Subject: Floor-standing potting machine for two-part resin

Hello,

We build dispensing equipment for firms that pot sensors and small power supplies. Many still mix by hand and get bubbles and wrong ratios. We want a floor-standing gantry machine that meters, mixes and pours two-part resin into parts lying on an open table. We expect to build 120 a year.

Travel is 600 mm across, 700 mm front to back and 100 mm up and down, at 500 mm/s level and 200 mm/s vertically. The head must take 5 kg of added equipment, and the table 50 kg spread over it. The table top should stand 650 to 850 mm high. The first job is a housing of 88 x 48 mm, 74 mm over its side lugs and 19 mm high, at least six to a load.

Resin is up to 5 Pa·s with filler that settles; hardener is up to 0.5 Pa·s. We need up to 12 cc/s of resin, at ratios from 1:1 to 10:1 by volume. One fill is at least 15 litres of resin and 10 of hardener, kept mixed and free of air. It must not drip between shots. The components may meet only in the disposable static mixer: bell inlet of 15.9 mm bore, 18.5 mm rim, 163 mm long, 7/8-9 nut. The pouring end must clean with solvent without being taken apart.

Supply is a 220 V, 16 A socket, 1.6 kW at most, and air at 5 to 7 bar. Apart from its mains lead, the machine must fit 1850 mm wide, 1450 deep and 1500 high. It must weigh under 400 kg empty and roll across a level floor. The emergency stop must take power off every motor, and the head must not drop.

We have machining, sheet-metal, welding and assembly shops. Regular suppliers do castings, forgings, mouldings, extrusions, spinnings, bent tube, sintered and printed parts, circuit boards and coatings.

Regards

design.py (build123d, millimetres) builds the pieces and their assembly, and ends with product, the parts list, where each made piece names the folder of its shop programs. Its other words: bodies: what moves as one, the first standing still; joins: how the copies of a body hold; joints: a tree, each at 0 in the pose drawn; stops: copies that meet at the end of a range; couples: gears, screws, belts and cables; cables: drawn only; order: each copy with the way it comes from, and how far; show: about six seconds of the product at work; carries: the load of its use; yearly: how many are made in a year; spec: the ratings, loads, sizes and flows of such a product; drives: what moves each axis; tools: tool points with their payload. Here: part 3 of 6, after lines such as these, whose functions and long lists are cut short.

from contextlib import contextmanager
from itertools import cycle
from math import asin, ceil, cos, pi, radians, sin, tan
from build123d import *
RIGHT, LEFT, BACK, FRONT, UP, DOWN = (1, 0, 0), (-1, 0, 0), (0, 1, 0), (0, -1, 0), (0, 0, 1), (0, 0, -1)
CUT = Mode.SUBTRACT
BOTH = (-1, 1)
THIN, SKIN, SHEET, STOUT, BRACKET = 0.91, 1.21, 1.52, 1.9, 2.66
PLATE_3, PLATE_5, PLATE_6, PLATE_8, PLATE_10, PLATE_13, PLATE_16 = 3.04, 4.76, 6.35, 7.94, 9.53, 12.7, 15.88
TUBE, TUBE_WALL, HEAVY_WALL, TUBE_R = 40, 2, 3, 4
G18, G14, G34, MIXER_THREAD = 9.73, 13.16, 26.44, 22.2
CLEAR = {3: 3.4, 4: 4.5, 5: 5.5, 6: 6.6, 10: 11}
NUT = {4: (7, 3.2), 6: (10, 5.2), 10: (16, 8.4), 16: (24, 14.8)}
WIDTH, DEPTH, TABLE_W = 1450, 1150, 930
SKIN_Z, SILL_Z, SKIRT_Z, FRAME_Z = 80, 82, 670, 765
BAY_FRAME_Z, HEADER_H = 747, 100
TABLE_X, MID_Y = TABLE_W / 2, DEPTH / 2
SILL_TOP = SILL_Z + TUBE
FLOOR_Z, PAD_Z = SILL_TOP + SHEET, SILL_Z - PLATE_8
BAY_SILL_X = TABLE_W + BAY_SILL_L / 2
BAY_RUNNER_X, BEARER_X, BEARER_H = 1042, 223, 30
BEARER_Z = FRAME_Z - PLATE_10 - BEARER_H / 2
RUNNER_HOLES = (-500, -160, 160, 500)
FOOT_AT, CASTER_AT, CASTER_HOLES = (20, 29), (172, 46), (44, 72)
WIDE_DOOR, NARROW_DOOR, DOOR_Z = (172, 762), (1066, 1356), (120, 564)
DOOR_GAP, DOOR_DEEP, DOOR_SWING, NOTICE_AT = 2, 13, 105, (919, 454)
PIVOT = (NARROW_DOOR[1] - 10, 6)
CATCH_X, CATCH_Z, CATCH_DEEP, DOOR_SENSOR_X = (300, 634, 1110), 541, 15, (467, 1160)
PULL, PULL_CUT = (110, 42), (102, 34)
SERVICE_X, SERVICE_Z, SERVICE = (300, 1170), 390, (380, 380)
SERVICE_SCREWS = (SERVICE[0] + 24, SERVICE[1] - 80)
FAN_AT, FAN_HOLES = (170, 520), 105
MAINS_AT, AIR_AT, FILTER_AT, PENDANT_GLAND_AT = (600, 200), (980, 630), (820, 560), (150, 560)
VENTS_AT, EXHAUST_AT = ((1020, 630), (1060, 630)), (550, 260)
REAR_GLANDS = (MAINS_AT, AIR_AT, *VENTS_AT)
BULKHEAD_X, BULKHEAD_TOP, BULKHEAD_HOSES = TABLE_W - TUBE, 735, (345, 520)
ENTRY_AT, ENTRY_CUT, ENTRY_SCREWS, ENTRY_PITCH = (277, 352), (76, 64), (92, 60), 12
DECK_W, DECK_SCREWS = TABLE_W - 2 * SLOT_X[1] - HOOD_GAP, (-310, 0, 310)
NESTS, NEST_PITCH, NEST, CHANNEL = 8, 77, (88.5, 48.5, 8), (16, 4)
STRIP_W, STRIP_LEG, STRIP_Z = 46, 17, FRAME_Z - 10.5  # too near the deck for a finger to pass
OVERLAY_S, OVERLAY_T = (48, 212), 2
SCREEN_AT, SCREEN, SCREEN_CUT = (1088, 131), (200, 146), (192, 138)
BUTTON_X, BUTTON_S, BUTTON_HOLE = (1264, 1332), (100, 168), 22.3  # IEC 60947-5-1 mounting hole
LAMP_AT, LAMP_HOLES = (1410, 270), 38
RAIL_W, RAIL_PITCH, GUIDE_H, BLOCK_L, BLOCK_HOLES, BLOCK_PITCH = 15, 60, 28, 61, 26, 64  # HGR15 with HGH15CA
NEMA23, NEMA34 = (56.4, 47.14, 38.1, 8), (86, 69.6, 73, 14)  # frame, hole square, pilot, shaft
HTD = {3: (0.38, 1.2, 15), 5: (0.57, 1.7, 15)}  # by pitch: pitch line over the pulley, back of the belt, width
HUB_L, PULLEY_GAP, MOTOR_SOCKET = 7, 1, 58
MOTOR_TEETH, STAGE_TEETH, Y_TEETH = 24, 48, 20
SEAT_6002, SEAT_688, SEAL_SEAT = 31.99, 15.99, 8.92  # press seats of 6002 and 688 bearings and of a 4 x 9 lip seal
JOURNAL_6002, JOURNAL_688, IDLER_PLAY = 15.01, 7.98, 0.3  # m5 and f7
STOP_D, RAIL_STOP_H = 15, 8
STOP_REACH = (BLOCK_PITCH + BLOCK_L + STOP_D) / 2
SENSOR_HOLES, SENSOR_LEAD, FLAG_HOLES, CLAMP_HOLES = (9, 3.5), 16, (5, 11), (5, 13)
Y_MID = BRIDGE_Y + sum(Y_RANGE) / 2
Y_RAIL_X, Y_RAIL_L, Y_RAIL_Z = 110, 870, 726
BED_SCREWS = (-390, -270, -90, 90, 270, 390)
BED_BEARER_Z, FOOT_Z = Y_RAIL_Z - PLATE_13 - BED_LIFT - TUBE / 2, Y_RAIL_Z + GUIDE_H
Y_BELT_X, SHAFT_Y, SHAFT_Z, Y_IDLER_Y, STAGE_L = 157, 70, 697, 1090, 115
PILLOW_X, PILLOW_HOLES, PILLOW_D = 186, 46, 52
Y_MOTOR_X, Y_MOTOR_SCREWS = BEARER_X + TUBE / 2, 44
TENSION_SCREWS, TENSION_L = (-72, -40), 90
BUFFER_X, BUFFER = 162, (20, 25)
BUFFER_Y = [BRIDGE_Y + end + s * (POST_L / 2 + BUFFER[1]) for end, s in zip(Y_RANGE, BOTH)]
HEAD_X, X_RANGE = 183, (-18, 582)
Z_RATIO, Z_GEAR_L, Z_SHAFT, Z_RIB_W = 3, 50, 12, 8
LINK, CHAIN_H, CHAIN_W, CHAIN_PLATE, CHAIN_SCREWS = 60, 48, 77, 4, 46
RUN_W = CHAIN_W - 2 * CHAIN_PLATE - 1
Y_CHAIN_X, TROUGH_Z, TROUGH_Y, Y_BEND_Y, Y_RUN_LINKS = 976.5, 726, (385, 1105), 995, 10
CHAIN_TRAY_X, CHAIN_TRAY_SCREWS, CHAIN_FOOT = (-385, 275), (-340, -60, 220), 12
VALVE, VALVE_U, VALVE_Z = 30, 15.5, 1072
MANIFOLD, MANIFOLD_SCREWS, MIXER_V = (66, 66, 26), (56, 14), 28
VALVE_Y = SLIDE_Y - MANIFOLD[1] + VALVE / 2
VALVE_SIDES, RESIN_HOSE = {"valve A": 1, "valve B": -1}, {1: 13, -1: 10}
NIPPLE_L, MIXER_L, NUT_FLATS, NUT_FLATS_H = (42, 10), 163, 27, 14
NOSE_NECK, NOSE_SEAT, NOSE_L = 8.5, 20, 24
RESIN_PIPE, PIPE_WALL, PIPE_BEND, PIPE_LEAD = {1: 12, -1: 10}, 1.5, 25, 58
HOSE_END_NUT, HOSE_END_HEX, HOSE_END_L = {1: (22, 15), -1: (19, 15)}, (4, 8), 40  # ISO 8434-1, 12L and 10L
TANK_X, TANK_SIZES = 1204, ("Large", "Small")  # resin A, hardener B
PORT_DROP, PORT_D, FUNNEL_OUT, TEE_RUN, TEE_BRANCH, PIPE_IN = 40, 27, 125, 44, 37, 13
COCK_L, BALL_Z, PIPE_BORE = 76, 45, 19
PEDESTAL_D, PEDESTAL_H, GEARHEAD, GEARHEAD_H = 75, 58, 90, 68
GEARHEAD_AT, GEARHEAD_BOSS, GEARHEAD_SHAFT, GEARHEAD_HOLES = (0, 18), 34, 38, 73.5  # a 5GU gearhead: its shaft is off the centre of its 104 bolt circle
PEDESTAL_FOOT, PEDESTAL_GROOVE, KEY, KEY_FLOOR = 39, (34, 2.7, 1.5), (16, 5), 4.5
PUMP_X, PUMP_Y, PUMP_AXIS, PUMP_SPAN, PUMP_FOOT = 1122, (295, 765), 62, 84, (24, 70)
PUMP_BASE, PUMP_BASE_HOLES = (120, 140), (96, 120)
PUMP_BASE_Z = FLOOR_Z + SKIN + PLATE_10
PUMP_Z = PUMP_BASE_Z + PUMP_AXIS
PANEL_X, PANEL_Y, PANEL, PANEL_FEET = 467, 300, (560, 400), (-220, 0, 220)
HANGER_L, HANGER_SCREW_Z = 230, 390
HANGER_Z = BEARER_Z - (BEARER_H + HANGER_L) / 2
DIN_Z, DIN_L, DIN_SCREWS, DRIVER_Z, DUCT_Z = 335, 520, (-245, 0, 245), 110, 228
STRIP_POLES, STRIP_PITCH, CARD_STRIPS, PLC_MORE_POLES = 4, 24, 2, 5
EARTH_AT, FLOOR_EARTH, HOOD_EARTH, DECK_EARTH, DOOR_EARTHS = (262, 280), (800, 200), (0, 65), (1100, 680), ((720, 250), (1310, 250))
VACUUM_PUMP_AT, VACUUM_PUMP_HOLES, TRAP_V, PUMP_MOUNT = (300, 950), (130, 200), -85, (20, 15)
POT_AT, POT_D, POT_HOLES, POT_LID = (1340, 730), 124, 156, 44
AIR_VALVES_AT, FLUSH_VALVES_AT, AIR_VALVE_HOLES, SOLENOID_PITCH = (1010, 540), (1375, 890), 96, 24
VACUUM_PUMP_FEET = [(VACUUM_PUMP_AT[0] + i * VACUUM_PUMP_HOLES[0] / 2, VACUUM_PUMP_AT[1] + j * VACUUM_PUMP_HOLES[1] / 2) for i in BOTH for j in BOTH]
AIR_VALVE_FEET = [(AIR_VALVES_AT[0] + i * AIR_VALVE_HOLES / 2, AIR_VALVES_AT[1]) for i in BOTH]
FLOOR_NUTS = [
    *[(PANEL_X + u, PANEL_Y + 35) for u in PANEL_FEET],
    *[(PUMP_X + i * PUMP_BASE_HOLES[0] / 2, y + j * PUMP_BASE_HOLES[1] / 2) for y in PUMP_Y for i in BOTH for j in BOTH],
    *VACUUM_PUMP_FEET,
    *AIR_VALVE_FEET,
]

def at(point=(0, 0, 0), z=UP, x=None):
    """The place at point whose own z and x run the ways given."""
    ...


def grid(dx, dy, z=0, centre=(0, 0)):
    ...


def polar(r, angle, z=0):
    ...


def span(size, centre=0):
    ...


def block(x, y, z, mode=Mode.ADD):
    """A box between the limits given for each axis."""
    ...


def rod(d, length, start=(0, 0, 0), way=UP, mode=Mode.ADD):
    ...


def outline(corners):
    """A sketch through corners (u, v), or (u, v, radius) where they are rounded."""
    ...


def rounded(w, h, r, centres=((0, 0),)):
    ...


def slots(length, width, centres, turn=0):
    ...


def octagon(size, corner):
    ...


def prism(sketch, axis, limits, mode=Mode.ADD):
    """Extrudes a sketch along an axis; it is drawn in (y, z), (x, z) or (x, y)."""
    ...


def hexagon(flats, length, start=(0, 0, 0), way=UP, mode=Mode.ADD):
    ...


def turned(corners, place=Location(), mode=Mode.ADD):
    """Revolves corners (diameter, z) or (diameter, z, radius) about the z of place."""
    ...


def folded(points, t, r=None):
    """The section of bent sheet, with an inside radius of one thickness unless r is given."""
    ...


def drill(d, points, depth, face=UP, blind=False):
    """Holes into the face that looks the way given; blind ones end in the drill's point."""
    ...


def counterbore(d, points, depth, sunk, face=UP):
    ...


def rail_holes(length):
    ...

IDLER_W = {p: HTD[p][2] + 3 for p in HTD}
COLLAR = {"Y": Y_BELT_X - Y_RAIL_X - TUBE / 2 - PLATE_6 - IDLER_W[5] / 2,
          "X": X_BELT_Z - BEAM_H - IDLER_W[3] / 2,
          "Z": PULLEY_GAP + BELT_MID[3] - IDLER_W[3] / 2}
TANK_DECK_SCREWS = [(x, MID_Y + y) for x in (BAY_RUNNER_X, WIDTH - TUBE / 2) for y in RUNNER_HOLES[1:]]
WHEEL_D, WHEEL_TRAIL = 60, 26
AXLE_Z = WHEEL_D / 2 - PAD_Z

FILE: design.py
def make_door_pull():
    w, h = PULL_CUT
    with BuildPart() as pull:
        prism(rounded(*PULL, 2), "z", (0, 2.5))
        prism(rounded(w - 0.2, h - 0.2, 1.5), "z", (-12, 0))
        for s in BOTH:
            prism(outline([(s * (h / 2 - 0.2), -SKIN), (s * (h / 2 + 0.4), -SKIN), (s * (h / 2 - 0.2), -6)]), "x", span(20))
        prism(outline([(-15.5, 2.5), (-15.5, -10.5, 3), (15.5, -10.5, 9), (15.5, 2.5)]), "x", span(92), CUT)
        for x in span(96):  # seams of the end caps
            block(span(0.6, x), span(PULL[1]), (2, 2.5), CUT)
    return pull.part


def make_door_magnet():
    with BuildPart() as magnet:
        rod(16, CATCH_DEEP)
        drill(4, [(0, 0, CATCH_DEEP)], 8)
    return magnet.part


def make_door_sensor():
    with BuildPart() as sensor:
        turned([(0, 0), (11, 0), (12, 0.5), (12, 42), (10, 42), (10, 50), (0, 50)])
    return sensor.part


def make_mains_plug():
    """GB 1002, 16 A: two slanted blades and a longer earth blade."""
    with BuildPart() as plug:
        turned([(0, 0), (13, 0), (16, 22), (36, 34, 4), (36, 50), (0, 50)])
        for angle, slant, length in ((90, 90, 21), (210, 60, 18), (330, 120, 18)):
            with Locations(Pos(polar(11, angle, 50)) * Rot(0, 0, slant)):
                Box(8, 1.8, length, align=(Align.CENTER, Align.CENTER, Align.MIN))
    return plug.part


def make_notice_plate():
    with BuildPart() as plate:
        prism(rounded(148, 210, 2), "z", (0, 0.5))
    return plate.part


def make_fan():
    """Frame and impeller as one solid"""
    with BuildPart() as fan:
        prism(rounded(120, 120, 6), "z", (0, 25))
        drill(114, [(0, 0, 25)], 25)
        rod(44, 22, (0, 0, 2))
        with Locations((0, 0, 12)), PolarLocations(38, 7):
            Box(40, 26, 1.5, rotation=(35, 0, 0))
        drill(4, grid(FAN_HOLES, FAN_HOLES, 25), 25)
    return fan.part


SCREEN_CLIP_Z = -OVERLAY_T - SKIN - 8


def make_touch_panel():
    with BuildPart() as panel:
        prism(rounded(*SCREEN, 4), "z", (0, 6))
        chamfer(panel.edges().group_by(Axis.Z)[-1], 1.5)
        prism(rounded(SCREEN_CUT[0] - 1, SCREEN_CUT[1] - 1, 2), "z", (-28, 0))
        block(span(154), span(86), (5, 6), CUT)
        for x, y, _ in grid(120, SCREEN_CUT[1] - 1):
            block(span(10, x), span(8, y), span(4, SCREEN_CLIP_Z), CUT)
    return panel.part


def make_panel_glass():
    with BuildPart() as glass:
        block(span(154), span(86), (5, 5.6))
    return glass.part


def make_panel_clip():
    with BuildPart() as clip:
        block(span(10), (0, 8), (-2, 8))
        block(span(10), (-4, 0), span(4))
    return clip.part


def make_button_body():
    with BuildPart() as body:
        turned([(0, -38), (18, -38), (18, -22), (22, -22), (22, 0), (29, 0), (29, 8), (27, 10), (22.5, 10), (22.5, 6), (0, 6)])
    return body.part


def make_button_cap():
    with BuildPart() as cap:
        turned([(0, 6), (22, 6), (22, 11, 1.5), (0, 11)])
    return cap.part


def make_mushroom():
    with BuildPart() as cap:
        turned([(0, 6), (20, 6), (20, 20), (40, 20), (40, 28, 4), (20, 31), (18, 30), (0, 30)])
    return cap.part


def make_legend_plate():
    with BuildPart() as plate:
        prism(outline([(-14, -29, 1), (14, -29, 1), (14, 14, 13), (-14, 14, 13)]), "z", (0, 0.8))
        drill(BUTTON_HOLE, [(0, 0, 0.8)], 0.8)
    return plate.part


def make_legend_tag():
    with BuildPart() as tag:
        block(span(26), (-28, -18), (0.8, 1.6))
    return tag.part


def make_lamp_stand():
    with BuildPart() as stand:
        prism(rounded(52, 50, 4), "z", (0, 4))
        prism(outline([(-19, 4), (19, 4), (14, 30), (-14, 30)]), "y", span(22))
        turned([(0, -14), (12, -14), (12, -16), (44, -16, 3), (44, 16, 3), (0, 16)], at((0, 0, 40), BACK))
        turned([(0, -14), (9, -14), (8, -17), (0, -17)], at((0, 0, 40), BACK))  # the hinge's screw
        hexagon(4, 2, (0, -17, 40), BACK, CUT)
        for x in span(20):
            prism(outline([(-23, 4), (23, 4), (11, 20), (-11, 20)]), "x", span(3, x))
        turned([(0, 55), (18, 55), (18, 101), (46, 101, 4), (50, 155), (0, 155)])
        drill(CLEAR[4], grid(LAMP_HOLES, LAMP_HOLES, 4), 4)
    return stand.part


def make_lamp_lens():
    with BuildPart() as lens:
        turned([(46, 155), (50, 155), (50, 240, 5), (0, 240), (0, 238), (46, 238)])
    return lens.part


PENDANT_T = 34
PENDANT_KEYS = {  # centres and sizes, from the level of the cradle's rim
    "white": [*[(x, 7, 14, 11) for x in (-21, 0, 21)], *[(x, z, 11, 9) for x in (-21, -7, 7) for z in (-47, -59, -71, -83)]],
    "blue": [(21, z, 11, 9) for z in (-9, -21, -47, -59, -71, -83)],
    "dark": [(x, z, 11, 9) for x in (-21, -7, 7) for z in (-9, -21, -34) if (x, z) != (-7, -21)],
    "red": [(-7, -21, 11, 9), (21, -34, 11, 9)],
}


def make_pendant_case():
    half = [(38, -111, 8), (47, 0), (54, 0, 3), (54, 93, 12)]
    with BuildPart() as case:
        prism(outline(half + [(-c[0], *c[1:]) for c in half[::-1]]), "z", (0, PENDANT_T))
        chamfer(case.edges().group_by(Axis.Z)[-1], 2)
        block(span(64), (25, 77), (PENDANT_T - 1, PENDANT_T), CUT)
    return case.part

def make_pendant_display():
    with BuildPart() as display:
        block(span(64), (25, 77), (PENDANT_T - 1, PENDANT_T - 0.3))
    return display.part


def make_pendant_keys(colour):
    with BuildPart() as keys:
        for x, y, w, h in PENDANT_KEYS[colour]:
            prism(rounded(w, h, 2, [(x, y)]), "z", (PENDANT_T, PENDANT_T + 1.5))
    return keys.part


def make_pendant_handle():
    with BuildPart() as handle:
        prism(folded([(31, 93), (29, 116), (-29, 116), (-31, 93)], 7, 3), "z", (10, 22))
        block(span(80), (80, 93), (0, PENDANT_T), CUT)
    return handle.part


def make_pendant_plug():
    with BuildPart() as plug:
        prism(outline([(-17, -111), (17, -111), (17, -128), (7, -138), (5, -152), (-5, -152), (-7, -138), (-17, -128)]), "z", (10, 24))
        for x in span(25):
            rod(6, 20, (x, -124, PENDANT_T / 2), FRONT)
    return plug.part


def make_workpiece():
    """A small housing, open on top, that is to be potted."""
    with BuildPart() as part:
        prism(rounded(88, 48, 18), "z", (0, 16))
        block(span(14), span(NEST_PITCH - 3), (4, 12))
        prism(rounded(80, 40, 14), "z", (8, 16), CUT)
        block(span(26), span(24), (8, 19))
    return part.part


# ================================================================ Bought units: guides and drives

def rail_section(play=0):
    half = [(7.5 + play, 0), (7.5 + play, 7.5 + play), (5.5 + play, 9 + play), (5.5 + play, 10.5 - play), (7.5 + play, 12 - play), (7.5 + play, RAIL_W + play)]
    return outline(half + [(-y, z) for y, z in half[::-1]])


def make_guide_rail(length):
    with BuildPart() as rail:
        prism(rail_section(), "x", span(length))
        counterbore(4, [(x, 0, RAIL_W) for x in rail_holes(length)], RAIL_W, 5.3)
    return rail.part


def make_guide_block():
    with BuildPart() as part:
        block(span(40), span(34), (4.3, GUIDE_H))
        block(span(BLOCK_L), span(33), (4.8, GUIDE_H - 1))
        prism(rail_section(0.03), "x", span(BLOCK_L), CUT)
        drill(4, grid(BLOCK_HOLES, BLOCK_HOLES, GUIDE_H), 5)
    return part.part


def make_rubber_stop(d, length, stud):
    with BuildPart() as stop:
        turned([(0, -8), (stud, -8), (stud, 0), (d, 0), (d, length, 1.5), (0, length)])
    return stop.part


def make_pump_mount():
    with BuildPart() as mount:
        rod(*PUMP_MOUNT)
        rod(5, 8, way=DOWN)
        drill(5, [(0, 0, PUMP_MOUNT[1])], 7)
    return mount.part


def make_stepper():
    """57 x 76 mm."""
    size, holes, pilot, shaft = NEMA23
    with BuildPart() as motor:
        prism(rounded(size, size, 4), "z", (-10, 0))
        prism(octagon(size, 9), "z", (-66, -10))
        prism(octagon(size, 5), "z", (-76, -66))
        block((-size / 2 - 3, -size / 2), span(18), span(10, -MOTOR_SOCKET))  # keyed socket
        prism(outline([(-7.5, -3.5), (7.5, -3.5), (7.5, 2), (6, 3.5), (-7.5, 3.5)]).moved(Pos(0, -MOTOR_SOCKET)), "x", (-size / 2 - 3, -size / 2), CUT)
        rod(pilot, 1.6)
        drill(shaft + 0.1, [(0, 0, 1.6)], 14)
        drill(34.4, [(0, 0, -11.9)], 52.2)
        drill(4, grid(holes, holes), 10)
    return motor.part


def make_brake_stepper():
    """The same motor, with a brake behind it and a planetary reducer before it."""
    size, holes, pilot, _ = NEMA23
    with BuildPart() as motor:
        add(make_stepper())
        rod(size - 2, 40, (0, 0, -76), DOWN)
        rod(52, Z_GEAR_L)
        for z in (0, Z_GEAR_L - 10):
            prism(rounded(size, size, 4), "z", (z, z + 10))
        rod(pilot, 1.6, (0, 0, Z_GEAR_L))
        drill(Z_SHAFT + 0.1, [(0, 0, Z_GEAR_L + 1.6)], Z_GEAR_L + 1.6)
        drill(40.2, [(0, 0, 36.1)], 11)
        drill(4, grid(holes, holes, Z_GEAR_L), 10)
    return motor.part


def make_brake_stepper_carrier():
    with BuildPart() as carrier:
        turned([(0, 25.2), (40, 25.2), (40, 36), (Z_SHAFT, 36), (Z_SHAFT, Z_GEAR_L + 35.5), (Z_SHAFT - 1, Z_GEAR_L + 36), (0, Z_GEAR_L + 36)])
        block(span(4), (3.5, 7.5), (Z_GEAR_L + 12, Z_GEAR_L + 34))  # DIN 6885 key
    return carrier.part


def make_stepper_rotor():
    with BuildPart() as rotor:
        turned([(0, -64), (34, -64), (34, -12), (8, -12), (8, 24.5), (7, 25), (0, 25)])
        block((3.5, 5), span(8), (5, 25), CUT)
    return rotor.part


def pulley_radius(pitch, teeth):
    return teeth * pitch / (2 * pi) - HTD[pitch][0]


def toothed_rim(pitch, teeth, z):
    """HTD teeth between two flanges, from z upward."""
    r, width = pulley_radius(pitch, teeth), HTD[pitch][2] + 1
    with BuildSketch() as sketch:
        Circle(r)
        with PolarLocations(r - 0.1 * pitch, teeth):
            Circle(0.3 * pitch, mode=CUT)
    prism(sketch.sketch, "z", (z + 1, z + 1 + width))
    for level in (z, z + 1 + width):
        rod(2 * r + 5, 1, (0, 0, level))


def make_pulley(pitch, teeth, bore, key=0):
    with BuildPart() as pulley:
        rod(bore + 10, HUB_L)
        toothed_rim(pitch, teeth, HUB_L)
        drill(bore + 0.02, [(0, 0, 0)], 40, DOWN)
        drill(4, [(bore / 2 + 5, 0, HUB_L / 2)], 7, RIGHT)
        if key:
            block(span(key), (0, bore / 2 + 0.45 * key), (0, 40), CUT)
    return pulley.part


def make_idler(pitch, teeth):
    with BuildPart() as idler:
        toothed_rim(pitch, teeth, 0)
        drill(14, [(0, 0, 0)], IDLER_W[pitch], DOWN)
        drill(SEAT_688, [(0, 0, 0)], 5, DOWN)
        drill(SEAT_688, [(0, 0, IDLER_W[pitch])], 5 + IDLER_PLAY)
    return idler.part


def make_belt(pitch, teeth, other_teeth, centres):
    """The belt's back, round a pulley at the origin and one along x."""
    _, back, width = HTD[pitch]
    with BuildPart() as belt:
        for grow, mode in ((back, Mode.ADD), (0, CUT)):
            a, b = pulley_radius(pitch, teeth) + grow, pulley_radius(pitch, other_teeth) + grow
            lean = asin((a - b) / centres)
            near, far = (a * sin(lean), a * cos(lean)), (centres + b * sin(lean), b * cos(lean))
            with BuildSketch():
                with BuildLine():
                    Line(far, near)
                    ThreePointArc(near, (-a, 0), (near[0], -near[1]))
                    Line((near[0], -near[1]), (far[0], -far[1]))
                    ThreePointArc((far[0], -far[1]), (centres + b, 0), far)
                make_face()
            extrude(amount=width / 2, both=True, mode=mode)
    return belt.part


def make_home_sensor():
    with BuildPart() as sensor:
        block(span(7), span(13.6), (0, 15.5))
        block(span(7), span(5), (6.5, 15.5), CUT)
        block((0, 18), span(13.6), (0, 3))
        drill(CLEAR[3], [(SENSOR_HOLES[0], s * SENSOR_HOLES[1], 3) for s in BOTH], 3)
    return sensor.part


def chain_pivots(turns):
    """Pivots (x, z) of links that head the ways given, in degrees from x."""
    points = [Vector(0, 0)]
    for turn in turns:
        points.append(points[-1] + Vector(polar(LINK, turn)))
    return points


def make_chain(turns, width):
    """Links from the origin on; the last is the end bracket."""
    pivots, half, plates, bars = chain_pivots(turns), CHAIN_H / 2, {0: [], 0.8: []}, []
    for k, (start, turn) in enumerate(zip(pivots, turns)):
        link, last, inset = Pos(start) * Rot(0, 0, turn), k == len(turns) - 1, 0.8 * ((len(turns) - 1 - k) % 2)
        r = half - inset
        plates[inset].append(link * (outline([(-r, -r, r - 1), (LINK, -r), (LINK, r), (-r, r, r - 1)]) if last else slots(LINK + 2 * r, 2 * r, [(LINK / 2, 0)])))
        for s in BOTH:
            u0, u1 = ((16, LINK) if s < 0 else (8, 30)) if last else (17, 43)
            bar = link * outline([(u0, s * r), (u1, s * r), (u1, s * (half - 4)), (u0, s * (half - 4))])
            if width == RUN_W or bar.bounding_box().min.Y > half + 1:
                bars.append(bar)
    with BuildPart() as chain:
        for inset, links in plates.items():
            for s in BOTH:
                prism(Sketch(links), "y", (s * (width / 2 - CHAIN_PLATE), s * (width / 2 - inset)))
        prism(Sketch(bars), "y", span(width - 2 * CHAIN_PLATE))
        drill(CLEAR[4], [(pivots[-1].X - CHAIN_FOOT, y, pivots[-1].Y - half) for y in span(CHAIN_SCREWS)], 4, DOWN)
    return chain.part


def make_chain_caps(turns):
    with BuildPart() as caps:
        for pivot in chain_pivots(turns)[1:-1]:
            for s in BOTH:
                rod(20, 0.8, (pivot.X, s * CHAIN_W / 2, pivot.Y), (0, s, 0))
    return caps.part


# ================================================================ Bought units: resin, air and vacuum

def make_mixer():
    """Bell inlet and tube; the elements inside are left out"""
    with BuildPart() as mixer:
        turned([(15.9, 0), (18.5, 0), (18.5, -6), (13, -6), (13, 22 - MIXER_L), (5, -MIXER_L), (2.5, -MIXER_L), (10, 22 - MIXER_L), (10, -5), (15.9, -4.2)])
    return mixer.part


def make_inlet_nipple(length):
    with BuildPart() as nipple:
        rod(G18, length + 10, (0, 0, -5))
        hexagon(14, length)
        drill(5.5, [(0, 0, length + 5)], length + 10)
    return nipple.part


def make_check_elbow(hose):
    """Brass elbow with a check valve and the hose's ferrule standing on it."""
    size = hose + 6
    with BuildPart() as elbow:
        prism(rounded(size, size, 2), "z", (-9, 9))
        turned([(0, 9), (hose + 2, 9), (hose + 2, 38), (hose + 3, 38), (hose + 3, 56), (0, 56)])
        hexagon(size - 1, 20, (0, 0, 14))
        drill(hose - 4.5, [(0, 0, 56)], 60)
        drill(5.4, [(-size / 2, 0, 0)], size / 2, LEFT)
        drill(G18, [(-size / 2, 0, 0)], 6.5, LEFT)
    return elbow.part


def make_hose_end(s):
    """ISO 8434-1 cone with its nut and cutting ring, and the hose's ferrule; the pipe ends at z = 0."""
    pipe, hose, (flats, nut), (neck, body) = RESIN_PIPE[s], RESIN_HOSE[s], HOSE_END_NUT[s], HOSE_END_HEX
    with BuildPart() as end:
        hexagon(flats, nut, way=DOWN)
        rod(pipe + 6, neck)
        hexagon(pipe + 7, body, (0, 0, neck))
        rod(hose + 4, HOSE_END_L)
        drill(hose - 4.5, [(0, 0, HOSE_END_L)], HOSE_END_L)
        turned([(0, 0), (pipe, 0), (pipe, 1 - nut), (pipe + 2, -nut), (0, -nut)], mode=CUT)
    return end.part


def make_air_elbow(thread):
    with BuildPart() as elbow:
        rod(thread, 4, way=DOWN)
        hexagon(9, 4)
        rod(9, 12, (0, 0, 4))
        rod(9.4, 14, (0, 0, 11), RIGHT)
        drill(2.5, [(0, 0, -4)], 16, DOWN)
        drill(4.1, [(14, 0, 11)], 15, RIGHT)
    return elbow.part


def make_ball_valve():
    """G3/4, male below and female above; the stem comes out along x."""
    with BuildPart() as valve:
        turned([(0, -PIPE_IN), (G34, -PIPE_IN), (G34, 0), (32, 0), (32, 20), (39, 25), (39, 58), (32, 62), (0, 62)])
        for z in (0, COCK_L - 15):
            hexagon(34, 15, (0, 0, z))
        rod(18, 30, (0, 0, BALL_Z), RIGHT)
        drill(PIPE_BORE, [(0, 0, COCK_L)], COCK_L + PIPE_IN)
        drill(G34, [(0, 0, COCK_L)], PIPE_IN + 3)
        with Locations((0, 0, BALL_Z)):
            Sphere(15, rotation=(0, 0, 90), mode=CUT)
        drill(9.1, [(30, 0, BALL_Z)], 30, RIGHT)
    return valve.part


def make_valve_ball():
    """Ball, stem and the lever's steel root, open."""
    with BuildPart() as ball:
        Sphere(14.95, rotation=(0, 0, 90))
        rod(9, 40, way=RIGHT)
        drill(PIPE_BORE, [(0, 0, 20)], 40)
        hexagon(13, 5, (33, 0, 0), RIGHT)
        prism(outline([(30.5, -10), (33, -10), (33, 16), (42.5, 26), (39.5, 26), (30.5, 17)]), "y", span(15))
    return ball.part


def make_valve_grip():
    with BuildPart() as grip:
        prism(outline([(37, 26), (45, 26), (55, 40, 8), (55, 106, 2), (49, 106, 2), (49, 42, 4)]), "y", span(18))
    return grip.part


def make_tee():
    with BuildPart() as tee:
        turned([(0, -TEE_RUN), (37, -TEE_RUN), (37, 12 - TEE_RUN), (33, 14 - TEE_RUN), (33, TEE_RUN - 14), (37, TEE_RUN - 12), (37, TEE_RUN), (0, TEE_RUN)], at(z=RIGHT))
        turned([(0, 0), (32, 0), (32, TEE_BRANCH - 14), (37, TEE_BRANCH - 12), (37, TEE_BRANCH), (0, TEE_BRANCH)])
        drill(21, [(TEE_RUN, 0, 0)], 2 * TEE_RUN, RIGHT)
        drill(20, [(0, 0, TEE_BRANCH)], TEE_BRANCH)
        for mouth, way in (((TEE_RUN, 0, 0), RIGHT), ((-TEE_RUN, 0, 0), LEFT), ((0, 0, TEE_BRANCH), UP)):
            drill(G34, [mouth], PIPE_IN + 3, way)
    return tee.part


def make_hose_tail():
    with BuildPart() as tail:
        turned([(0, -PIPE_IN), (G34, -PIPE_IN), (G34, 0), (24, 0), (24, 20), (28, 20), (28, 32), (24, 32), (22, 42), (0, 42)])
        hexagon(30, 9)
        block((-20, -12), span(9), (20, 32))  # the hose clip's screw housing
        drill(15, [(0, 0, 42)], 42 + PIPE_IN)
    return tail.part


def make_strainer():
    with BuildPart() as strainer:
        turned([(0, -PIPE_IN), (G34, -PIPE_IN), (G34, 0), (32, 0), (32, 60), (0, 60)])
        hexagon(34, 14, (0, 0, 46))
        rod(24, 46, (0, 0, 14), (0, 1, 0.8))
        drill(PIPE_BORE, [(0, 0, 60)], 60 + PIPE_IN)
        drill(G34, [(0, 0, 60)], PIPE_IN + 3)
    return strainer.part


def make_air_cock():
    with BuildPart() as cock:
        rod(G14, 9, way=DOWN)
        hexagon(18, 30)
        rod(9, 15, (0, 0, 14), LEFT)
        drill(6.2, [(0, 0, 30)], 39)
        drill(G14, [(0, 0, 30)], 10)
    return cock.part


def make_cock_handle():
    with BuildPart() as handle:
        prism(slots(32, 10, [(0, 10)], 90), "z", (0, 7))
    return handle.part


def make_gauge():
    with BuildPart() as gauge:
        rod(G14, 8, way=DOWN)
        hexagon(14, 10)
        turned([(0, -14), (54, -14, 4), (56, 14), (50, 14), (50, 12), (0, 12)], at((0, 0, 34), BACK))
    return gauge.part


def make_vent_fitting():
    with BuildPart() as fitting:
        rod(G14, 8, way=DOWN)
        hexagon(15, 8)
        rod(13, 20)
        drill(8.1, [(0, 0, 20)], 28)
    return fitting.part


def make_sight_glass():
    with BuildPart() as glass:
        turned([(20, -9), (G34, -9), (G34, 0), (46, 0), (46, 20, 2), (32, 20), (32, 16), (0, 16), (0, 10), (20, 10)])
    return glass.part


def make_float_switch():
    with BuildPart() as switch:
        rod(G14, 14)
        hexagon(19, 6, way=DOWN)
        rod(8, 320, way=DOWN)
        for z in (-80, -310):
            turned([(0, z), (28, z, 8), (28, z + 28, 8), (0, z + 28)])
    return switch.part


def make_gearmotor():
    """About its output shaft: gearhead, ribbed motor and fan cover."""
    middle = Pos(GEARHEAD_AT)
    with BuildPart() as motor:
        prism(middle * rounded(GEARHEAD - 1, GEARHEAD - 1, 7), "z", (0, GEARHEAD_H))
        for band in ((0, 58), (59, GEARHEAD_H)):
            prism(middle * rounded(GEARHEAD, GEARHEAD, 7), "z", band)
        rod(GEARHEAD_BOSS, 7, way=DOWN)
        prism(middle * octagon(88, 24), "z", (GEARHEAD_H, 118))
        prism(middle * octagon(86, 23), "z", (118, 173))
        with Locations((*GEARHEAD_AT, 118)), PolarLocations(43, 4), GridLocations(1, 8, 1, 5):
            Box(2, 3, 55, align=(Align.CENTER, Align.CENTER, Align.MIN))
        prism(middle * octagon(92, 15), "z", (173, 219))
        chamfer(motor.edges().group_by(Axis.Z)[-1], 3)
        prism(middle * slots(50, 4, [(0, 8 * k) for k in range(-3, 4)]), "z", (217, 219), CUT)
        for s in BOTH:
            rod(7, 2, (0, GEARHEAD_AT[1] + 46 * s, 181), (0, s, 0))
        drill(CLEAR[6], grid(GEARHEAD_HOLES, GEARHEAD_HOLES, GEARHEAD_H, GEARHEAD_AT), GEARHEAD_H)
        drill(15.1, [(0, 0, -7)], 17, DOWN)
        drill(48.2, [(0, 0, 9.9)], 12.2, DOWN)
    return motor.part


def make_gearmotor_shaft():
    end = -GEARHEAD_SHAFT
    with BuildPart() as shaft:
        turned([(0, end), (14, end), (15, end + 0.5), (15, 10), (48, 10), (48, 22), (0, 22)])
        block((KEY_FLOOR, KEY_FLOOR + KEY[1]), span(KEY[1]), (end + 1, end + 26))  # DIN 6885 key
    return shaft.part


REDUCER_L = 70


def make_pump_stepper():
    size, holes, pilot, shaft = NEMA34
    with BuildPart() as motor:
        prism(rounded(size, size, 5), "z", (-10, 0))
        prism(octagon(size, 24), "z", (-114, -10))
        rod(pilot, 2)
        drill(shaft + 0.1, [(0, 0, 2)], 16)
        drill(52.4, [(0, 0, -13.9)], 86.2)
        drill(CLEAR[5], grid(holes, holes), 10)
    return motor.part


def make_pump_rotor():
    with BuildPart() as rotor:
        turned([(0, -100), (52, -100), (52, -14), (14, -14), (14, 28), (0, 28)])
        block((5, 9), span(5), (8, 27))  # DIN 6885 key
    return rotor.part


def make_reducer():
    size, holes, pilot, shaft = NEMA34
    with BuildPart() as reducer:
        for z in (0, 14 - REDUCER_L):
            prism(rounded(size, size, 5), "z", (z - 14, z))
            drill(5, grid(holes, holes, z), 14)
        rod(82, REDUCER_L, way=DOWN)
        rod(50, 3)
        turned([(0, 3), (shaft + 0.1, 3), (shaft + 0.1, -19.9), (56.2, -19.9), (56.2, -36.1), (28.2, -36.1), (28.2, -64.1), (22, -64.1),
                (22, 2.5 - REDUCER_L), (pilot + 0.05, 2.5 - REDUCER_L), (pilot + 0.05, -REDUCER_L), (0, -REDUCER_L)], mode=CUT)
    return reducer.part


def make_drive_shaft():
    """The turning part of reducer or pump: a 14 mm shaft on its planet carrier or gear."""
    with BuildPart() as shaft:
        turned([(0, -36), (56, -36), (56, -20), (14, -20), (14, 36.5), (13, 37), (0, 37)])
        block((5, 9), span(5), (18, 36))  # DIN 6885 key
    return shaft.part


def make_reducer_sun():
    with BuildPart() as sun:
        turned([(0, -36.2), (28, -36.2), (28, -64), (14, -64), (14, -41), (0, -41)])
        block((5, 9.3), span(5), (-64, -41), CUT)
    return sun.part


def make_jaw_coupling(bore, set_screws=()):
    """Both hubs and the spider as one solid"""
    with BuildPart() as coupling:
        turned([(bore, -25), (40, -25), (40, -6), (37, -6), (37, 6), (40, 6), (40, 25), (bore, 25)])
        block((5, bore / 2 + 2.3), span(KEY[1]), span(50), CUT)  # DIN 6885
        for z in set_screws:
            drill(5, [(20, 0, z)], 12, RIGHT)
    return coupling.part


PUMP_PORT = TANK_X - PUMP_X - PUMP_SPAN / 2
GAUGE_PORT = (-24, -48, -PUMP_PORT)


def make_gear_pump():
    """Inlet along x, outlet with its relief valve and gauge port along -y."""
    size, holes, _, shaft = NEMA34
    with BuildPart() as pump:
        prism(rounded(size, size, 5), "z", (-14, 0))
        prism(rounded(size, 70, 14), "z", (-66, -14))
        rod(50, 3)
        rod(36, 56, (0, 0, -PUMP_PORT), RIGHT)
        hexagon(22, 62, (0, 0, -PUMP_PORT), FRONT)
        rod(18, 60, GAUGE_PORT, RIGHT)
        drill(G14, [GAUGE_PORT], 12, LEFT)
        for corner in grid(56, 42, -66):
            hexagon(10, 4, corner, DOWN)
        drill(G34, [(56, 0, -PUMP_PORT)], PIPE_IN + 3, RIGHT)
        drill(5, grid(holes, holes), 12)
        drill(shaft + 0.1, [(0, 0, 3)], 24)
        drill(56.2, [(0, 0, -19.9)], 16.2)
    return pump.part


def make_pressure_sensor():
    with BuildPart() as sensor:
        rod(G14, 10, way=DOWN)
        hexagon(19, 8)
        turned([(0, 8), (18, 8), (18, 38), (12, 40), (12, 50), (0, 50)])
    return sensor.part


def make_vacuum_pump():
    """Motor, pump and inlet trap as one solid"""
    with BuildPart() as pump:
        prism(rounded(150, 230, 10), "z", (0, 5))
        block(span(70), span(180), (5, 40))
        turned([(0, 0), (116, 0), (116, 150, 12), (0, 150)], at((0, -10, 88), BACK))
        prism(rounded(100, 120, 14, [(0, 90)]), "y", (-135, -10))
        turned([(0, 150), (24, 150), (24, 165), (70, 165, 6), (70, 250, 6), (0, 250)], Pos(0, TRAP_V, 0))  # inlet trap
        drill(CLEAR[5], grid(*VACUUM_PUMP_HOLES, 5), 5)
    return pump.part


def make_solvent_pot():
    """Hangs in the tank deck by its two lugs."""
    with BuildPart() as pot:
        prism(slots(POT_HOLES + 24, 40, [(0, 0)]), "z", (0, 5))
        rod(POT_D + 12, 5)
        turned([(0, -160), (POT_D, -160), (POT_D, 30), (140, 30), (140, POT_LID), (30, POT_LID), (30, POT_LID + 10), (0, POT_LID + 10)])
        drill(POT_D - 4, [(0, 0, 36)], 191)
        drill(4.1, [(0, 0, POT_LID + 10)], 30)
        drill(CLEAR[5], [(x, 0, 5) for x in span(POT_HOLES)], 5)
    return pot.part


def solenoids(count):
    return [SOLENOID_PITCH * (k - (count - 1) / 2) for k in range(count)]


def make_air_valves(count):
    with BuildPart() as valves:
        block(span(AIR_VALVE_HOLES + 14), span(60), (0, 5))
        block(span(80), span(60), (5, 26))
        for x in solenoids(count):
            block(span(18, x), (-34, 30), (26, 53))
            block(span(20, x), (30, 62), (26, 66))
        drill(CLEAR[5], [(x, 0, 5) for x in span(AIR_VALVE_HOLES)], 5)
    return valves.part


def make_filter_regulator():
    with BuildPart() as unit:
        block(span(76), span(24), (0, 2))
        block(span(40), span(40), (0, 44))
        turned([(0, -100), (12, -100), (34, -80, 8), (34, 0), (30, 0), (30, 60, 3), (0, 60)], at((0, 0, 24), BACK))
        rod(38, 18, (0, 0, 44))
        drill(CLEAR[4], [(x, 0, 2) for x in span(60)], 2)
    return unit.part


# ================================================================ Bought units: switchgear

def make_din_rail(length, holes):
    """EN 60715, 35 x 7.5."""
    half = [(13.5, 0), (13.5, 6.5), (17.5, 6.5), (17.5, 7.5), (12.5, 7.5), (12.5, 1)]
    with BuildPart() as rail:
        prism(outline(half + [(-y, z) for y, z in half[::-1]]), "x", span(length))
        drill(CLEAR[4], [(x, 0, 1) for x in holes], 1)
    return rail.part


def make_din_unit(w, h, d, more=0):
    """A case on the rail, with a shoulder of terminals above and below; more: further ones at the right of each row."""
    with BuildPart() as unit:
        block(span(w), span(h), (4, d - 16))
        block(span(w), span(h - 32), (4, d))
        block(span(w), span(35.1), (6.5, 7.5), CUT)
        block(span(w), span(33.8), (4, 6.5), CUT)
        count = min(int(w // 9), 6)
        drill(4.4, [((k - (count - 1) / 2) * 8, y, d - 16) for k in range(count + more) for y in span(h - 16)], 3)
    return unit.part


def make_screwed_unit(w, h, d, holes, strips=1):
    """A driver or card in its case, with two lugs and two rows of plug-in terminal strips."""
    with BuildPart() as unit:
        block(span(w), span(h), (0, 3))
        block(span(w), span(h - 22), (3, d))
        for y in span(h / 2 - 12):
            for k in range(strips):
                block(span(12, k * STRIP_PITCH), span(36, y), (d, d + 10))
        drill(CLEAR[4], [(0, y, 3) for y in span(holes)], 3)
    return unit.part


def make_wire_duct():
    with BuildPart() as duct:
        block(span(DIN_L), span(50), (0, 40))
        block(span(DIN_L), span(46), (2, 40), CUT)
        with Locations((0, 0, 26)), GridLocations(20, 1, 25, 1):
            Box(9, 50, 32, mode=CUT)
        drill(CLEAR[4], [(x, 0, 2) for x in DIN_SCREWS], 2)
    return duct.part


# ================================================================ Where each copy goes, in the order of assembly

PLACES, BODIES, JOINS, JOINTS, COUPLES, STOPS, DRIVES = {}, {"frame": []}, [], [], [], [], []
BENCHES = [[]]


def copy(name, place, on="frame"):
    """Adds a copy of a piece to a body, and gives the copy's name."""
    PLACES.setdefault(name, []).append(place if isinstance(place, Location) else Pos(place))
    BODIES.setdefault(on, []).append(f"{name}-{len(PLACES[name])}")
    return BODIES[on][-1]


def step(copies, way=UP, travel=40, **more):
    """way is a direction, or a list of straight moves from the place outward."""
    route = {"path": way} if isinstance(way, list) else {"from": tuple(way), "travel": travel}
    BENCHES[-1].append({"put": list(copies), **route, **more})
    return copies


def join(how, copies, *others):
    JOINS.extend([a, b, how] for a in copies for b in others)


def put(name, *places, way=UP, travel=40, on="frame", **joined):
    """Puts copies in as one step; weld=, press= and the like name what they are joined to."""
    copies = step([copy(name, p, on) for p in places], way, travel)
    for how, others in joined.items():
        join(how, copies, *others)
    return copies


def screws(name, points, way=UP, on="frame", then=()):
    """Screws whose heads look the way given; then: the rest of their way out. All in drives and on moving bodies get medium threadlocker."""
    travel = int(name.rpartition("x")[2]) + 1
    return put(name, *[at(p, way) for p in points], way=[tuple(Vector(way) * travel), *then] if then else way, travel=travel, on=on)


def lift_out(x, first=(0, 0, 25)):
    """The way from x in the cabinet through the open top of the table or of the bay."""
    return [first, ((TABLE_X if x < TABLE_W else (BAY_RUNNER_X + WIDTH - TUBE / 2) / 2) - x, 0, 0), (0, 0, FRAME_Z)]


@contextmanager
def aside(name, way=UP, travel=40, **more):
    """What is put in here is built on the bench, and goes in as one."""
    BENCHES.append([])
    yield
    steps = BENCHES.pop()
    BENCHES[-1].append({"group": name, "steps": steps})
    step(["@" + name], way, travel, **more)


def spot(place, *point):
    return tuple((place * Pos(*point)).position)


def z_of(place, sign=1):
    return tuple(round(v, 6) for v in place.z_axis.direction * sign)


def x_of(place):
    return tuple(round(v, 6) for v in place.x_axis.direction)


def joint(name, kind, on, point, axis, moves=None, **more):
    JOINTS.append({"name": name, "type": kind, "on": on, "moves": moves or name, "at": tuple(point), "axis": axis, **more})


def fit_pulley(name, place, bore, on, flat=0.5):
    """A pulley, and its set screw on the shaft's flat."""
    pulley = put(name, place, way=z_of(place), travel=110, on=on)
    screws("Set screw M4x5", [spot(place, bore / 2 - flat + 5, 0, HUB_L / 2)], x_of(place), on)
    return pulley[0]


def fit_bearing(size, place, way, inner_on, outer_on, housing, travel=20):
    inner, outer = step([copy(f"Bearing {size} inner ring", place, inner_on), copy(f"Bearing {size} outer ring", place, outer_on)], way, travel)
    join("press", [outer], *housing)
    return inner


def fit_motor(axis, place, on):
    """A stepper behind its plate, with its pulley in front."""
    rotor = f"{axis} motor"
    motor = step([copy("Stepper", place, on), copy("Stepper rotor", place, rotor)], z_of(place, -1))
    screws("Button screw M4x12", [spot(place, *p) for p in grid(NEMA23[1], NEMA23[1], PLATE_5)], z_of(place), on)
    joint(rotor, "hinge", on, place.position, z_of(place))
    return motor, fit_pulley("Motor pulley", place * Pos(0, 0, PLATE_5 + PULLEY_GAP), NEMA23[3], rotor)


def fit_z_motor(face):
    """The reducer's own bearings take the belt's pull, and its keyed shaft runs through the whole pulley."""
    place = face * Pos(0, 0, -Z_GEAR_L)
    socket_down = place * Rot(0, 0, 180)
    case, rotor, carrier = step([copy("Brake stepper", socket_down, "carriage"), copy("Brake stepper rotor", place, "Z motor"), copy("Brake stepper carrier", place, "Z shaft")], BACK)
    screws("Button screw M4x16", [spot(face, *p) for p in grid(NEMA23[1], NEMA23[1], PLATE_10)], FRONT, "carriage")
    for name in ("Z shaft", "Z motor"):
        joint(name, "hinge", "carriage", place.position, FRONT)
    pulley = fit_pulley("Z pulley", face * Pos(0, 0, PLATE_10 + PULLEY_GAP), Z_SHAFT, "Z shaft", 0)
    couple_slide("Z shaft", "Z", 3 * MOTOR_TEETH, pulley, "Narrow belt clamp-2")
    COUPLES.append({"follows": "Z motor", "drive": "Z shaft", "ratio": Z_RATIO, "between": [rotor, carrier], "unit": True})
    return [case, rotor], pulley


def fit_idler(name, place, pitch, on):
    collar, width, out = COLLAR[name[0]], IDLER_W[pitch], z_of(place)
    with aside(name, out, 150):
        wheel = put(f"Idler {pitch}M", place * Pos(0, 0, collar), on=name)
        fit_bearing(688, place * Pos(0, 0, collar), z_of(place, -1), on, name, wheel)
        put("Idler spacer", place * Pos(0, 0, collar + 5), way=out, on=on)
        fit_bearing(688, place * Pos(0, 0, collar + width - 5), out, on, name, wheel)  # pressed by both rings, until it meets the spacer
        put(f"{name[0]} idler sleeve", place, way=z_of(place, -1), on=on)
    put(f"Button screw M5x{40 if name == 'X idler' else 35}", place * Pos(0, 0, collar + width), way=out, travel=150, on=on)
    joint(name, "hinge", on, place.position, out)
    return wheel[0]


def fit_belt(name, place, follows, drive, wheels, on="frame"):
    belt = copy(name, place, on)
    BENCHES[-1].append({"put": [belt], "in_place": "wound"})
    COUPLES.append({"follows": follows, "drive": drive, "between": wheels, "belt": belt})


def couple_slide(wheel, slide, mm_a_turn, pulley, clamp):
    COUPLES.append({"follows": wheel, "drive": slide, "ratio": 360 / mm_a_turn, "between": [pulley, clamp], "belt": f"{slide} belt-1"})


def fit_rail(name, place, holes, screw, way, on="frame"):
    put(name, place, way=way, on=on)
    screws(screw, [spot(place, x, 0, RAIL_W - 5.3) for x in holes], z_of(place), on)


def fit_rail_stops(axis, travel, middle, blocks, on="frame"):
    """A buffer on the screw of each of the rail's end holes; middle: the place between the blocks."""
    places = [middle * Pos(end + k * STOP_REACH, 0, RAIL_W) for end, k in zip(travel, BOTH)]
    stops = put("Rail stop", *places, way=z_of(middle), on=on)
    screws("Button screw M4x30", [spot(p, 0, 0, RAIL_STOP_H) for p in places], z_of(middle), on)
    STOPS.extend({"joint": axis, "at": end, "between": pair} for end, *pair in zip(travel, blocks, stops))


def clinch(d, points, way, sheet, on="frame"):
    put(f"Clinch nut M{d}", *[at(p, way) for p in points], way=way, travel=5, on=on, press=sheet)


def rivet_nuts(d, points, way, member):
    put(f"Rivet nut M{d}", *[at(p, way) for p in points], way=way, travel=16, crimp=[member])


EARTHS = {  # the face that each stud stands on, and the thickness of its sheet
    "backplate": (at((PANEL_X + EARTH_AT[0], PANEL_Y, FLOOR_Z + EARTH_AT[1]), FRONT), STOUT),
    "floor": (at((*FLOOR_EARTH, FLOOR_Z)), SHEET),
    "hood": (at((Y_CHAIN_X + HOOD_EARTH[0], TROUGH_Y[0] + HOOD_EARTH[1], TROUGH_Z - STOUT), DOWN), STOUT),
    "tank deck": (at((*DECK_EARTH, BAY_FRAME_Z), DOWN), PLATE_3),
    **{name: (at((x, 0, z), BACK), SKIN) for name, (x, z) in zip(("wide door", "narrow door"), DOOR_EARTHS)},
}


def fit_earth_stud(where, sheet, on="frame"):
    """Its flush head is coated with the sheet; its thread and the face round it are masked."""
    place, t = EARTHS[where]
    put("Door stud" if "door" in where else "Earth stud", place * Pos(0, 0, -t), way=z_of(place, -1), travel=12, on=on, press=sheet)


def fit_earth_lug(where, on="frame"):
    place, _ = EARTHS[where]
    put("Earth lug", place, way=z_of(place), travel=12, on=on)
    put("Nut M4", place * Pos(0, 0, 1), way=z_of(place), travel=12, on=on)


def fit_sensor(place, on="frame"):
    put("Home sensor", place, way=z_of(place), travel=10, on=on)
    screws("Cap screw M3x8", [spot(place, SENSOR_HOLES[0], s * SENSOR_HOLES[1], 3) for s in BOTH], z_of(place), on)


def fit_flag(name, place, on):
    put(name, place, way=z_of(place), travel=10, on=on)
    screws("Button screw M3x6", [spot(place, s * FLAG_HOLES[0], FLAG_HOLES[1], SHEET) for s in BOTH], z_of(place), on)


def fit_clamp(place, way, on):
    put("Narrow belt clamp", place, way=way, on=on)
    screws("Cap screw M3x12", [spot(place, s * CLAMP_HOLES[0], CLAMP_HOLES[1], PLATE_6) for s in BOTH], z_of(place), on)


def fit_ball_valve(name, place, turn, swing):
    """turn: the lever's angle from the flow, as drawn; swing: its quarter turn from there."""
    lever = place * Pos(0, 0, BALL_Z) * Rot(turn, 0, 0)
    parts = step([copy("Ball valve", place), copy("Valve ball", lever, name), copy("Blue lever" if "vacuum" in name else "Red lever", lever, name)], z_of(place), 16)
    joint(name, "hinge", "frame", lever.position, x_of(place), range=sorted((0, swing)), holds_by=parts[:2])
    return place * Pos(0, 0, COCK_L)


def side_x(x, s):
    """x on the table's left side (s = 1), or its twin on the right."""
    return TABLE_X + s * (x - TABLE_X)


def buffer_place(s, end):
    """The foot of the buffer that meets a belt post at the front (0) or the rear (1) end of its travel."""
    return at((side_x(BUFFER_X, s), BUFFER_Y[end], BEARER_Z), (BACK, FRONT)[end], (s, 0, 0))


CORNERS = [(x, y, i, j) for x, i in ((0, 1), (WIDTH, -1)) for y, j in ((0, 1), (DEPTH, -1))]
REAR_NUTS = [p[:2] for x in SERVICE_X for p in grid(*SERVICE_SCREWS, 0, (x, SERVICE_Z))] + [(x, FILTER_AT[1]) for x in span(60, FILTER_AT[0])]
ENTRY = at((BULKHEAD_X - THIN, *ENTRY_AT), LEFT, FRONT)
VACUUM_PUMP_Z, TRAP_AT = FLOOR_Z + PUMP_MOUNT[1], (VACUUM_PUMP_AT[0], VACUUM_PUMP_AT[1] + TRAP_V)
TIP = (HEAD_X, VALVE_Y + MIXER_V, VALVE_Z - MANIFOLD[2] - NOSE_SEAT - MIXER_L)

def build_frame():
    half, rows = TUBE / 2, span(DEPTH - TUBE, MID_Y)
    low, top, bay, columns = SILL_Z + half, FRAME_Z - half, BAY_FRAME_Z - half, (half, TABLE_W - half, WIDTH - half)
    posts = {}
    for x, name, height in zip(columns, ("Table post", "Table post", "Bay post"), (FRAME_Z, FRAME_Z, BAY_FRAME_Z)):
        posts[x] = put(name, *[(x, y, (SILL_Z + height) / 2) for y in rows])
        put("Runner", (x, MID_Y, low), weld=posts[x])
    table_ends, bay_ends = (list(zip(posts[a], posts[b])) for a, b in zip(columns, columns[1:]))
    for k, y in enumerate(rows):
        put("Table sill" if k else "Front sill", (TABLE_X, y, low), weld=table_ends[k])
        put("Bay sill" if k else "Door sill", (BAY_SILL_X, y, low), weld=bay_ends[k])
    put("Runner", (400, MID_Y, low), weld=["Front sill-1", "Table sill-1"])
    for (x, y, i, j), post, sill in zip(CORNERS, posts[columns[0]] + posts[columns[2]], ("Front sill-1", "Table sill-1", "Door sill-1", "Bay sill-1")):
        put("Corner pad", at((x, y, SILL_Z - PLATE_8 / 2), (0, 0, i * j), (i, 0, 0)), way=DOWN, weld=[post, sill])
    with aside("floor", travel=700):
        floor = put("Floor", (0, 0, SILL_TOP))
        clinch(5, [(*p, SILL_TOP) for p in FLOOR_NUTS], DOWN, floor)
        fit_earth_stud("floor", floor)
    join("weld", floor, "Runner-1", "Runner-2", "Runner-3", "Runner-4", "Front sill-1", "Table sill-1")
    right = put("Runner", (columns[1], MID_Y, top), travel=50, weld=posts[columns[1]])
    put("Bulkhead", (BULKHEAD_X, MID_Y, 0), way=lift_out(BULKHEAD_X), weld=posts[columns[1]] + right + floor)
    headers, bay_tops = [], []
    for k, y in enumerate(rows):
        headers += put("Header", at((TABLE_X, y, FRAME_Z - HEADER_H / 2), x=(RIGHT, LEFT)[k]), weld=table_ends[k], travel=110)
        bay_tops += put("Bay sill", (BAY_SILL_X, y, bay), weld=bay_ends[k], travel=70)
    for s in (1, -1):
        bearer = put("Bed bearer", (side_x(Y_RAIL_X, s), MID_Y, BED_BEARER_Z), travel=110, weld=headers)
        put("Tension lug", at((side_x(Y_RAIL_X + half + 5, s), Y_IDLER_Y - TENSION_L - 15, SHAFT_Z), BACK, (s, 0, 0)), weld=bearer)
        bearer = put("Motor bearer" if s > 0 else "Deck bearer", (side_x(BEARER_X, s), MID_Y, BEARER_Z), travel=50, weld=headers)
        put("Deck packer", (side_x(BEARER_X, s), 0, FRAME_Z), weld=bearer)
        put("Buffer lug", *[buffer_place(s, k) for k in range(2)], travel=50, weld=bearer)
        put("Panel hanger", (side_x(BEARER_X, s), PANEL_Y + STOUT + half, HANGER_Z), way=lift_out(side_x(BEARER_X, s), (0, 0, -5)), weld=bearer)
    left = put("Top runner", at((half, MID_Y, top), x=LEFT), travel=50, weld=posts[half])
    for s, runner in ((1, left), (-1, right)):
        put("Slot strip", at((side_x(TUBE, s), MID_Y, STRIP_Z), x=(s, 0, 0)), weld=runner + headers)
    put("Top runner", (BAY_RUNNER_X, MID_Y, bay), travel=50, weld=bay_tops)
    put("Top runner", (columns[2], MID_Y, bay), travel=50, weld=posts[columns[2]])
    with aside("front wall", FRONT):  # skins are stitch welded
        skin = put("Front skin", (0, 0, 0))
        put("Catch bracket", *[at((x, 0, CATCH_Z), BACK, DOWN) for x in CATCH_X], way=BACK, weld=skin)
        put("Sensor bracket", *[at((x, 0, CATCH_Z), BACK, DOWN) for x in DOOR_SENSOR_X], way=BACK, weld=skin)
        put("Pivot lug", (*PIVOT, DOOR_Z[1] - DOOR_GAP + 0.2), way=BACK, weld=skin)
    join("weld", skin, *[p[0] for p in posts.values()])
    with aside("rear wall", BACK):
        skin = put("Rear skin", at((WIDTH, DEPTH, 0), x=LEFT))
        clinch(4, [(x, DEPTH, z) for x, z in REAR_NUTS], FRONT, skin)
    join("weld", skin, *[p[1] for p in posts.values()])
    put("Left skin", (0, 0, 0), way=LEFT, weld=posts[columns[0]])
    put("Right skin", (WIDTH, 0, 0), way=RIGHT, weld=posts[columns[2]])


def set_rivet_nuts():
    for k, y in enumerate(span(DEPTH - TUBE, MID_Y), 1):
        rivet_nuts(5, [(TABLE_X + x, y, FRAME_Z) for x in DECK_SCREWS], UP, f"Header-{k}")
    rivet_nuts(6, [(side_x(PILLOW_X, s), TUBE, z) for s in BOTH for z in span(PILLOW_HOLES, SHAFT_Z)], BACK, "Header-1")
    for k, s in enumerate((1, -1), 1):
        rivet_nuts(6, [(side_x(Y_RAIL_X, s), Y_MID + y, BED_BEARER_Z + TUBE / 2) for y in BED_SCREWS], UP, f"Bed bearer-{k}")
        rivet_nuts(6, [(side_x(Y_RAIL_X + TUBE / 2, s), Y_IDLER_Y + y, SHAFT_Z) for y in TENSION_SCREWS], (s, 0, 0), f"Bed bearer-{k}")
        put("Rivet nut M5", at((side_x(BEARER_X, s), PANEL_Y + STOUT, FLOOR_Z + HANGER_SCREW_Z), FRONT), way=FRONT, travel=PANEL_Y + 20, crimp=[f"Panel hanger-{k}"])
    rivet_nuts(5, [(Y_MOTOR_X, y, BEARER_Z) for y in span(Y_MOTOR_SCREWS, SHAFT_Y + STAGE_L)], RIGHT, "Motor bearer-1")
    rivet_nuts(5, [(0, MID_Y + y, FRAME_Z - TUBE / 2) for y in RUNNER_HOLES], LEFT, "Top runner-1")
    rivet_nuts(5, [(WIDTH, MID_Y + y, BAY_FRAME_Z - TUBE / 2) for y in RUNNER_HOLES], RIGHT, "Top runner-3")
    for k, points in enumerate((TANK_DECK_SCREWS[:3], TANK_DECK_SCREWS[3:]), 2):
        rivet_nuts(5, [(*p, BAY_FRAME_Z) for p in points], UP, f"Top runner-{k}")


def fit_out_cabinet():
    fit_earth_lug("floor")
    for x, y, i, j in CORNERS:
        foot, caster = (x + i * FOOT_AT[0], y + j * FOOT_AT[1]), (x + i * CASTER_AT[0], y + j * CASTER_AT[1], PAD_Z)
        with aside(f"foot at {x} {y}", DOWN):  # feet screw up and down, and casters swivel and roll, but have no joints
            step([copy("Foot pad", (*foot, 0)), copy("Foot stem", (*foot, 0))])
            put("Nut M16", (*foot, PAD_Z - NUT[16][1]), travel=55)
        fork = Pos(caster) * Rot(0, 0, 205 if i > 0 else 180)
        wheel = fork * at((WHEEL_TRAIL, 0, AXLE_Z), BACK)
        step([copy("Caster plate", caster), copy("Caster fork", fork), copy("Caster hub", wheel), copy("Caster tyre", wheel)], DOWN)
        for corner in grid(*CASTER_HOLES, PAD_Z - 2.5, caster):
            screws("Button screw M6x10", [corner], DOWN, then=[(0, 3 * (corner[1] - caster[1]), 0)])
    put("Fan", at((0, *FAN_AT), RIGHT), way=lift_out(TUBE, (TUBE, 0, 0)))
    screws("Button screw M4x10", [(-SKIN, y, z) for y, z, _ in grid(FAN_HOLES, FAN_HOLES, 0, FAN_AT)], LEFT)
    for gland in [at((x, DEPTH + SKIN, z), BACK) for x, z in REAR_GLANDS] + [at((WIDTH + SKIN, *PENDANT_GLAND_AT), RIGHT)]:
        put("Gland", gland, way=z_of(gland), travel=10)
        put("Gland nut", gland * Pos(0, 0, -SKIN - 8), way=lift_out(spot(gland, 0, 0, -70)[0], z_of(gland, -70)))
    put("Filter regulator", at((FILTER_AT[0], DEPTH + SKIN, FILTER_AT[1]), BACK, LEFT), way=BACK)
    screws("Button screw M4x6", [(x, DEPTH + SKIN + 2, z) for x, z in REAR_NUTS[-2:]], BACK)
    put("Hose grommet", at((EXHAUST_AT[0], DEPTH + SKIN, EXHAUST_AT[1]), BACK), way=BACK)
    put("Hose grommet", *[at((BULKHEAD_X, TRAP_AT[1], z), RIGHT) for z in BULKHEAD_HOSES], way=lift_out(TABLE_W, (TUBE, 0, 0)))
    put("Entry plate", ENTRY, way=lift_out(BULKHEAD_X - 20, (-20, 0, 0)))
    screws("Button screw M4x12", [spot(ENTRY, *p) for p in grid(*ENTRY_SCREWS, 5)], LEFT, then=lift_out(BULKHEAD_X))
    put("Nut M4", *[at(spot(ENTRY, *p), RIGHT) for p in grid(*ENTRY_SCREWS, -THIN)], way=lift_out(TABLE_W, (TUBE, 0, 0)))
    put("Pump mount", *[(*p, FLOOR_Z) for p in VACUUM_PUMP_FEET], way=lift_out(VACUUM_PUMP_AT[0]))
    put("Vacuum pump", (*VACUUM_PUMP_AT, VACUUM_PUMP_Z), way=lift_out(VACUUM_PUMP_AT[0]))
    screws("Cap screw M5x10", [(*p, VACUUM_PUMP_Z + 5) for p in VACUUM_PUMP_FEET], then=lift_out(VACUUM_PUMP_AT[0], (0, 0, 300)))
    put("Air valves", (*AIR_VALVES_AT, FLOOR_Z), way=lift_out(AIR_VALVES_AT[0]))
    screws("Cap screw M5x10", [(*p, FLOOR_Z + 5) for p in AIR_VALVE_FEET], then=lift_out(AIR_VALVES_AT[0], (0, -150, 0)))
    put("Door magnet", *[at((x, 0, CATCH_Z), BACK) for x in CATCH_X], way=FRONT)
    screws("Button screw M4x8", [(x, CATCH_DEEP + SHEET, CATCH_Z) for x in CATCH_X], BACK, then=[(0, 60, 0), (0, 0, 300)])


def build_pump(part, y):
    name, rotor = f"pump {part}", f"pump {part} motor"
    drive, wet = at((PUMP_X - PUMP_SPAN / 2, y, PUMP_Z), RIGHT), at((PUMP_X + PUMP_SPAN / 2, y, PUMP_Z), LEFT)
    motor_face = drive * Pos(0, 0, -REDUCER_L)

    def bracket(face, case, shaft):
        put("Pump bracket", at((face.position.X, y, PUMP_BASE_Z), x=z_of(face)))
        parts = [copy(case, face), copy(shaft, face, name)] + ([copy("Reducer sun", face, rotor)] if case == "Reducer" else [])
        step(parts, z_of(face, -1), 45)
        screws("Cap screw M5x16", [spot(face, *p) for p in grid(NEMA34[1], NEMA34[1], PLATE_5)], z_of(face))
        return parts

    put("Drip tray", (PUMP_X, y, FLOOR_Z), way=lift_out(PUMP_X))
    put("Pump base", (PUMP_X, y, PUMP_BASE_Z))
    screws("Cap screw M5x16", grid(*PUMP_BASE_HOLES, PUMP_BASE_Z, (PUMP_X, y)))
    with aside(f"{name} drive", lift_out(motor_face.position.X)):
        _, carrier, sun = bracket(drive, "Reducer", "Reducer carrier")
        motor = step([copy("Pump stepper", motor_face), copy("Pump stepper rotor", motor_face, rotor)], LEFT)
        screws("Cap screw M5x20", [spot(motor_face, *p) for p in grid(NEMA34[1], NEMA34[1], -10)], LEFT)
    coupling = put("Jaw coupling", at((PUMP_X, y, PUMP_Z), RIGHT), way=RIGHT, on=name, clamp=[carrier])
    with aside(f"{name} head", RIGHT):
        _, shaft = bracket(wet, "Gear pump", "Gear pump shaft")
        put("Pressure sensor", wet * at(GAUGE_PORT, LEFT), way=FRONT)
    join("clamp", coupling, shaft)
    screws("Button screw M6x12", grid(PUMP_SPAN - 2 * PUMP_FOOT[0], PUMP_FOOT[1], PUMP_BASE_Z + PLATE_5, (PUMP_X, y)))
    put("Hose tail", at((TANK_X, y + 56, PUMP_Z), BACK), way=BACK, travel=16)
    joint(name, "hinge", "frame", drive.position, RIGHT)
    joint(rotor, "hinge", "frame", motor_face.position, RIGHT)
    COUPLES.append({"follows": rotor, "drive": name, "ratio": 5, "between": [sun, carrier], "unit": True})
    DRIVES.append({"joint": name, "by": motor, "rated": 10, "peak": 35, "speed": 720})
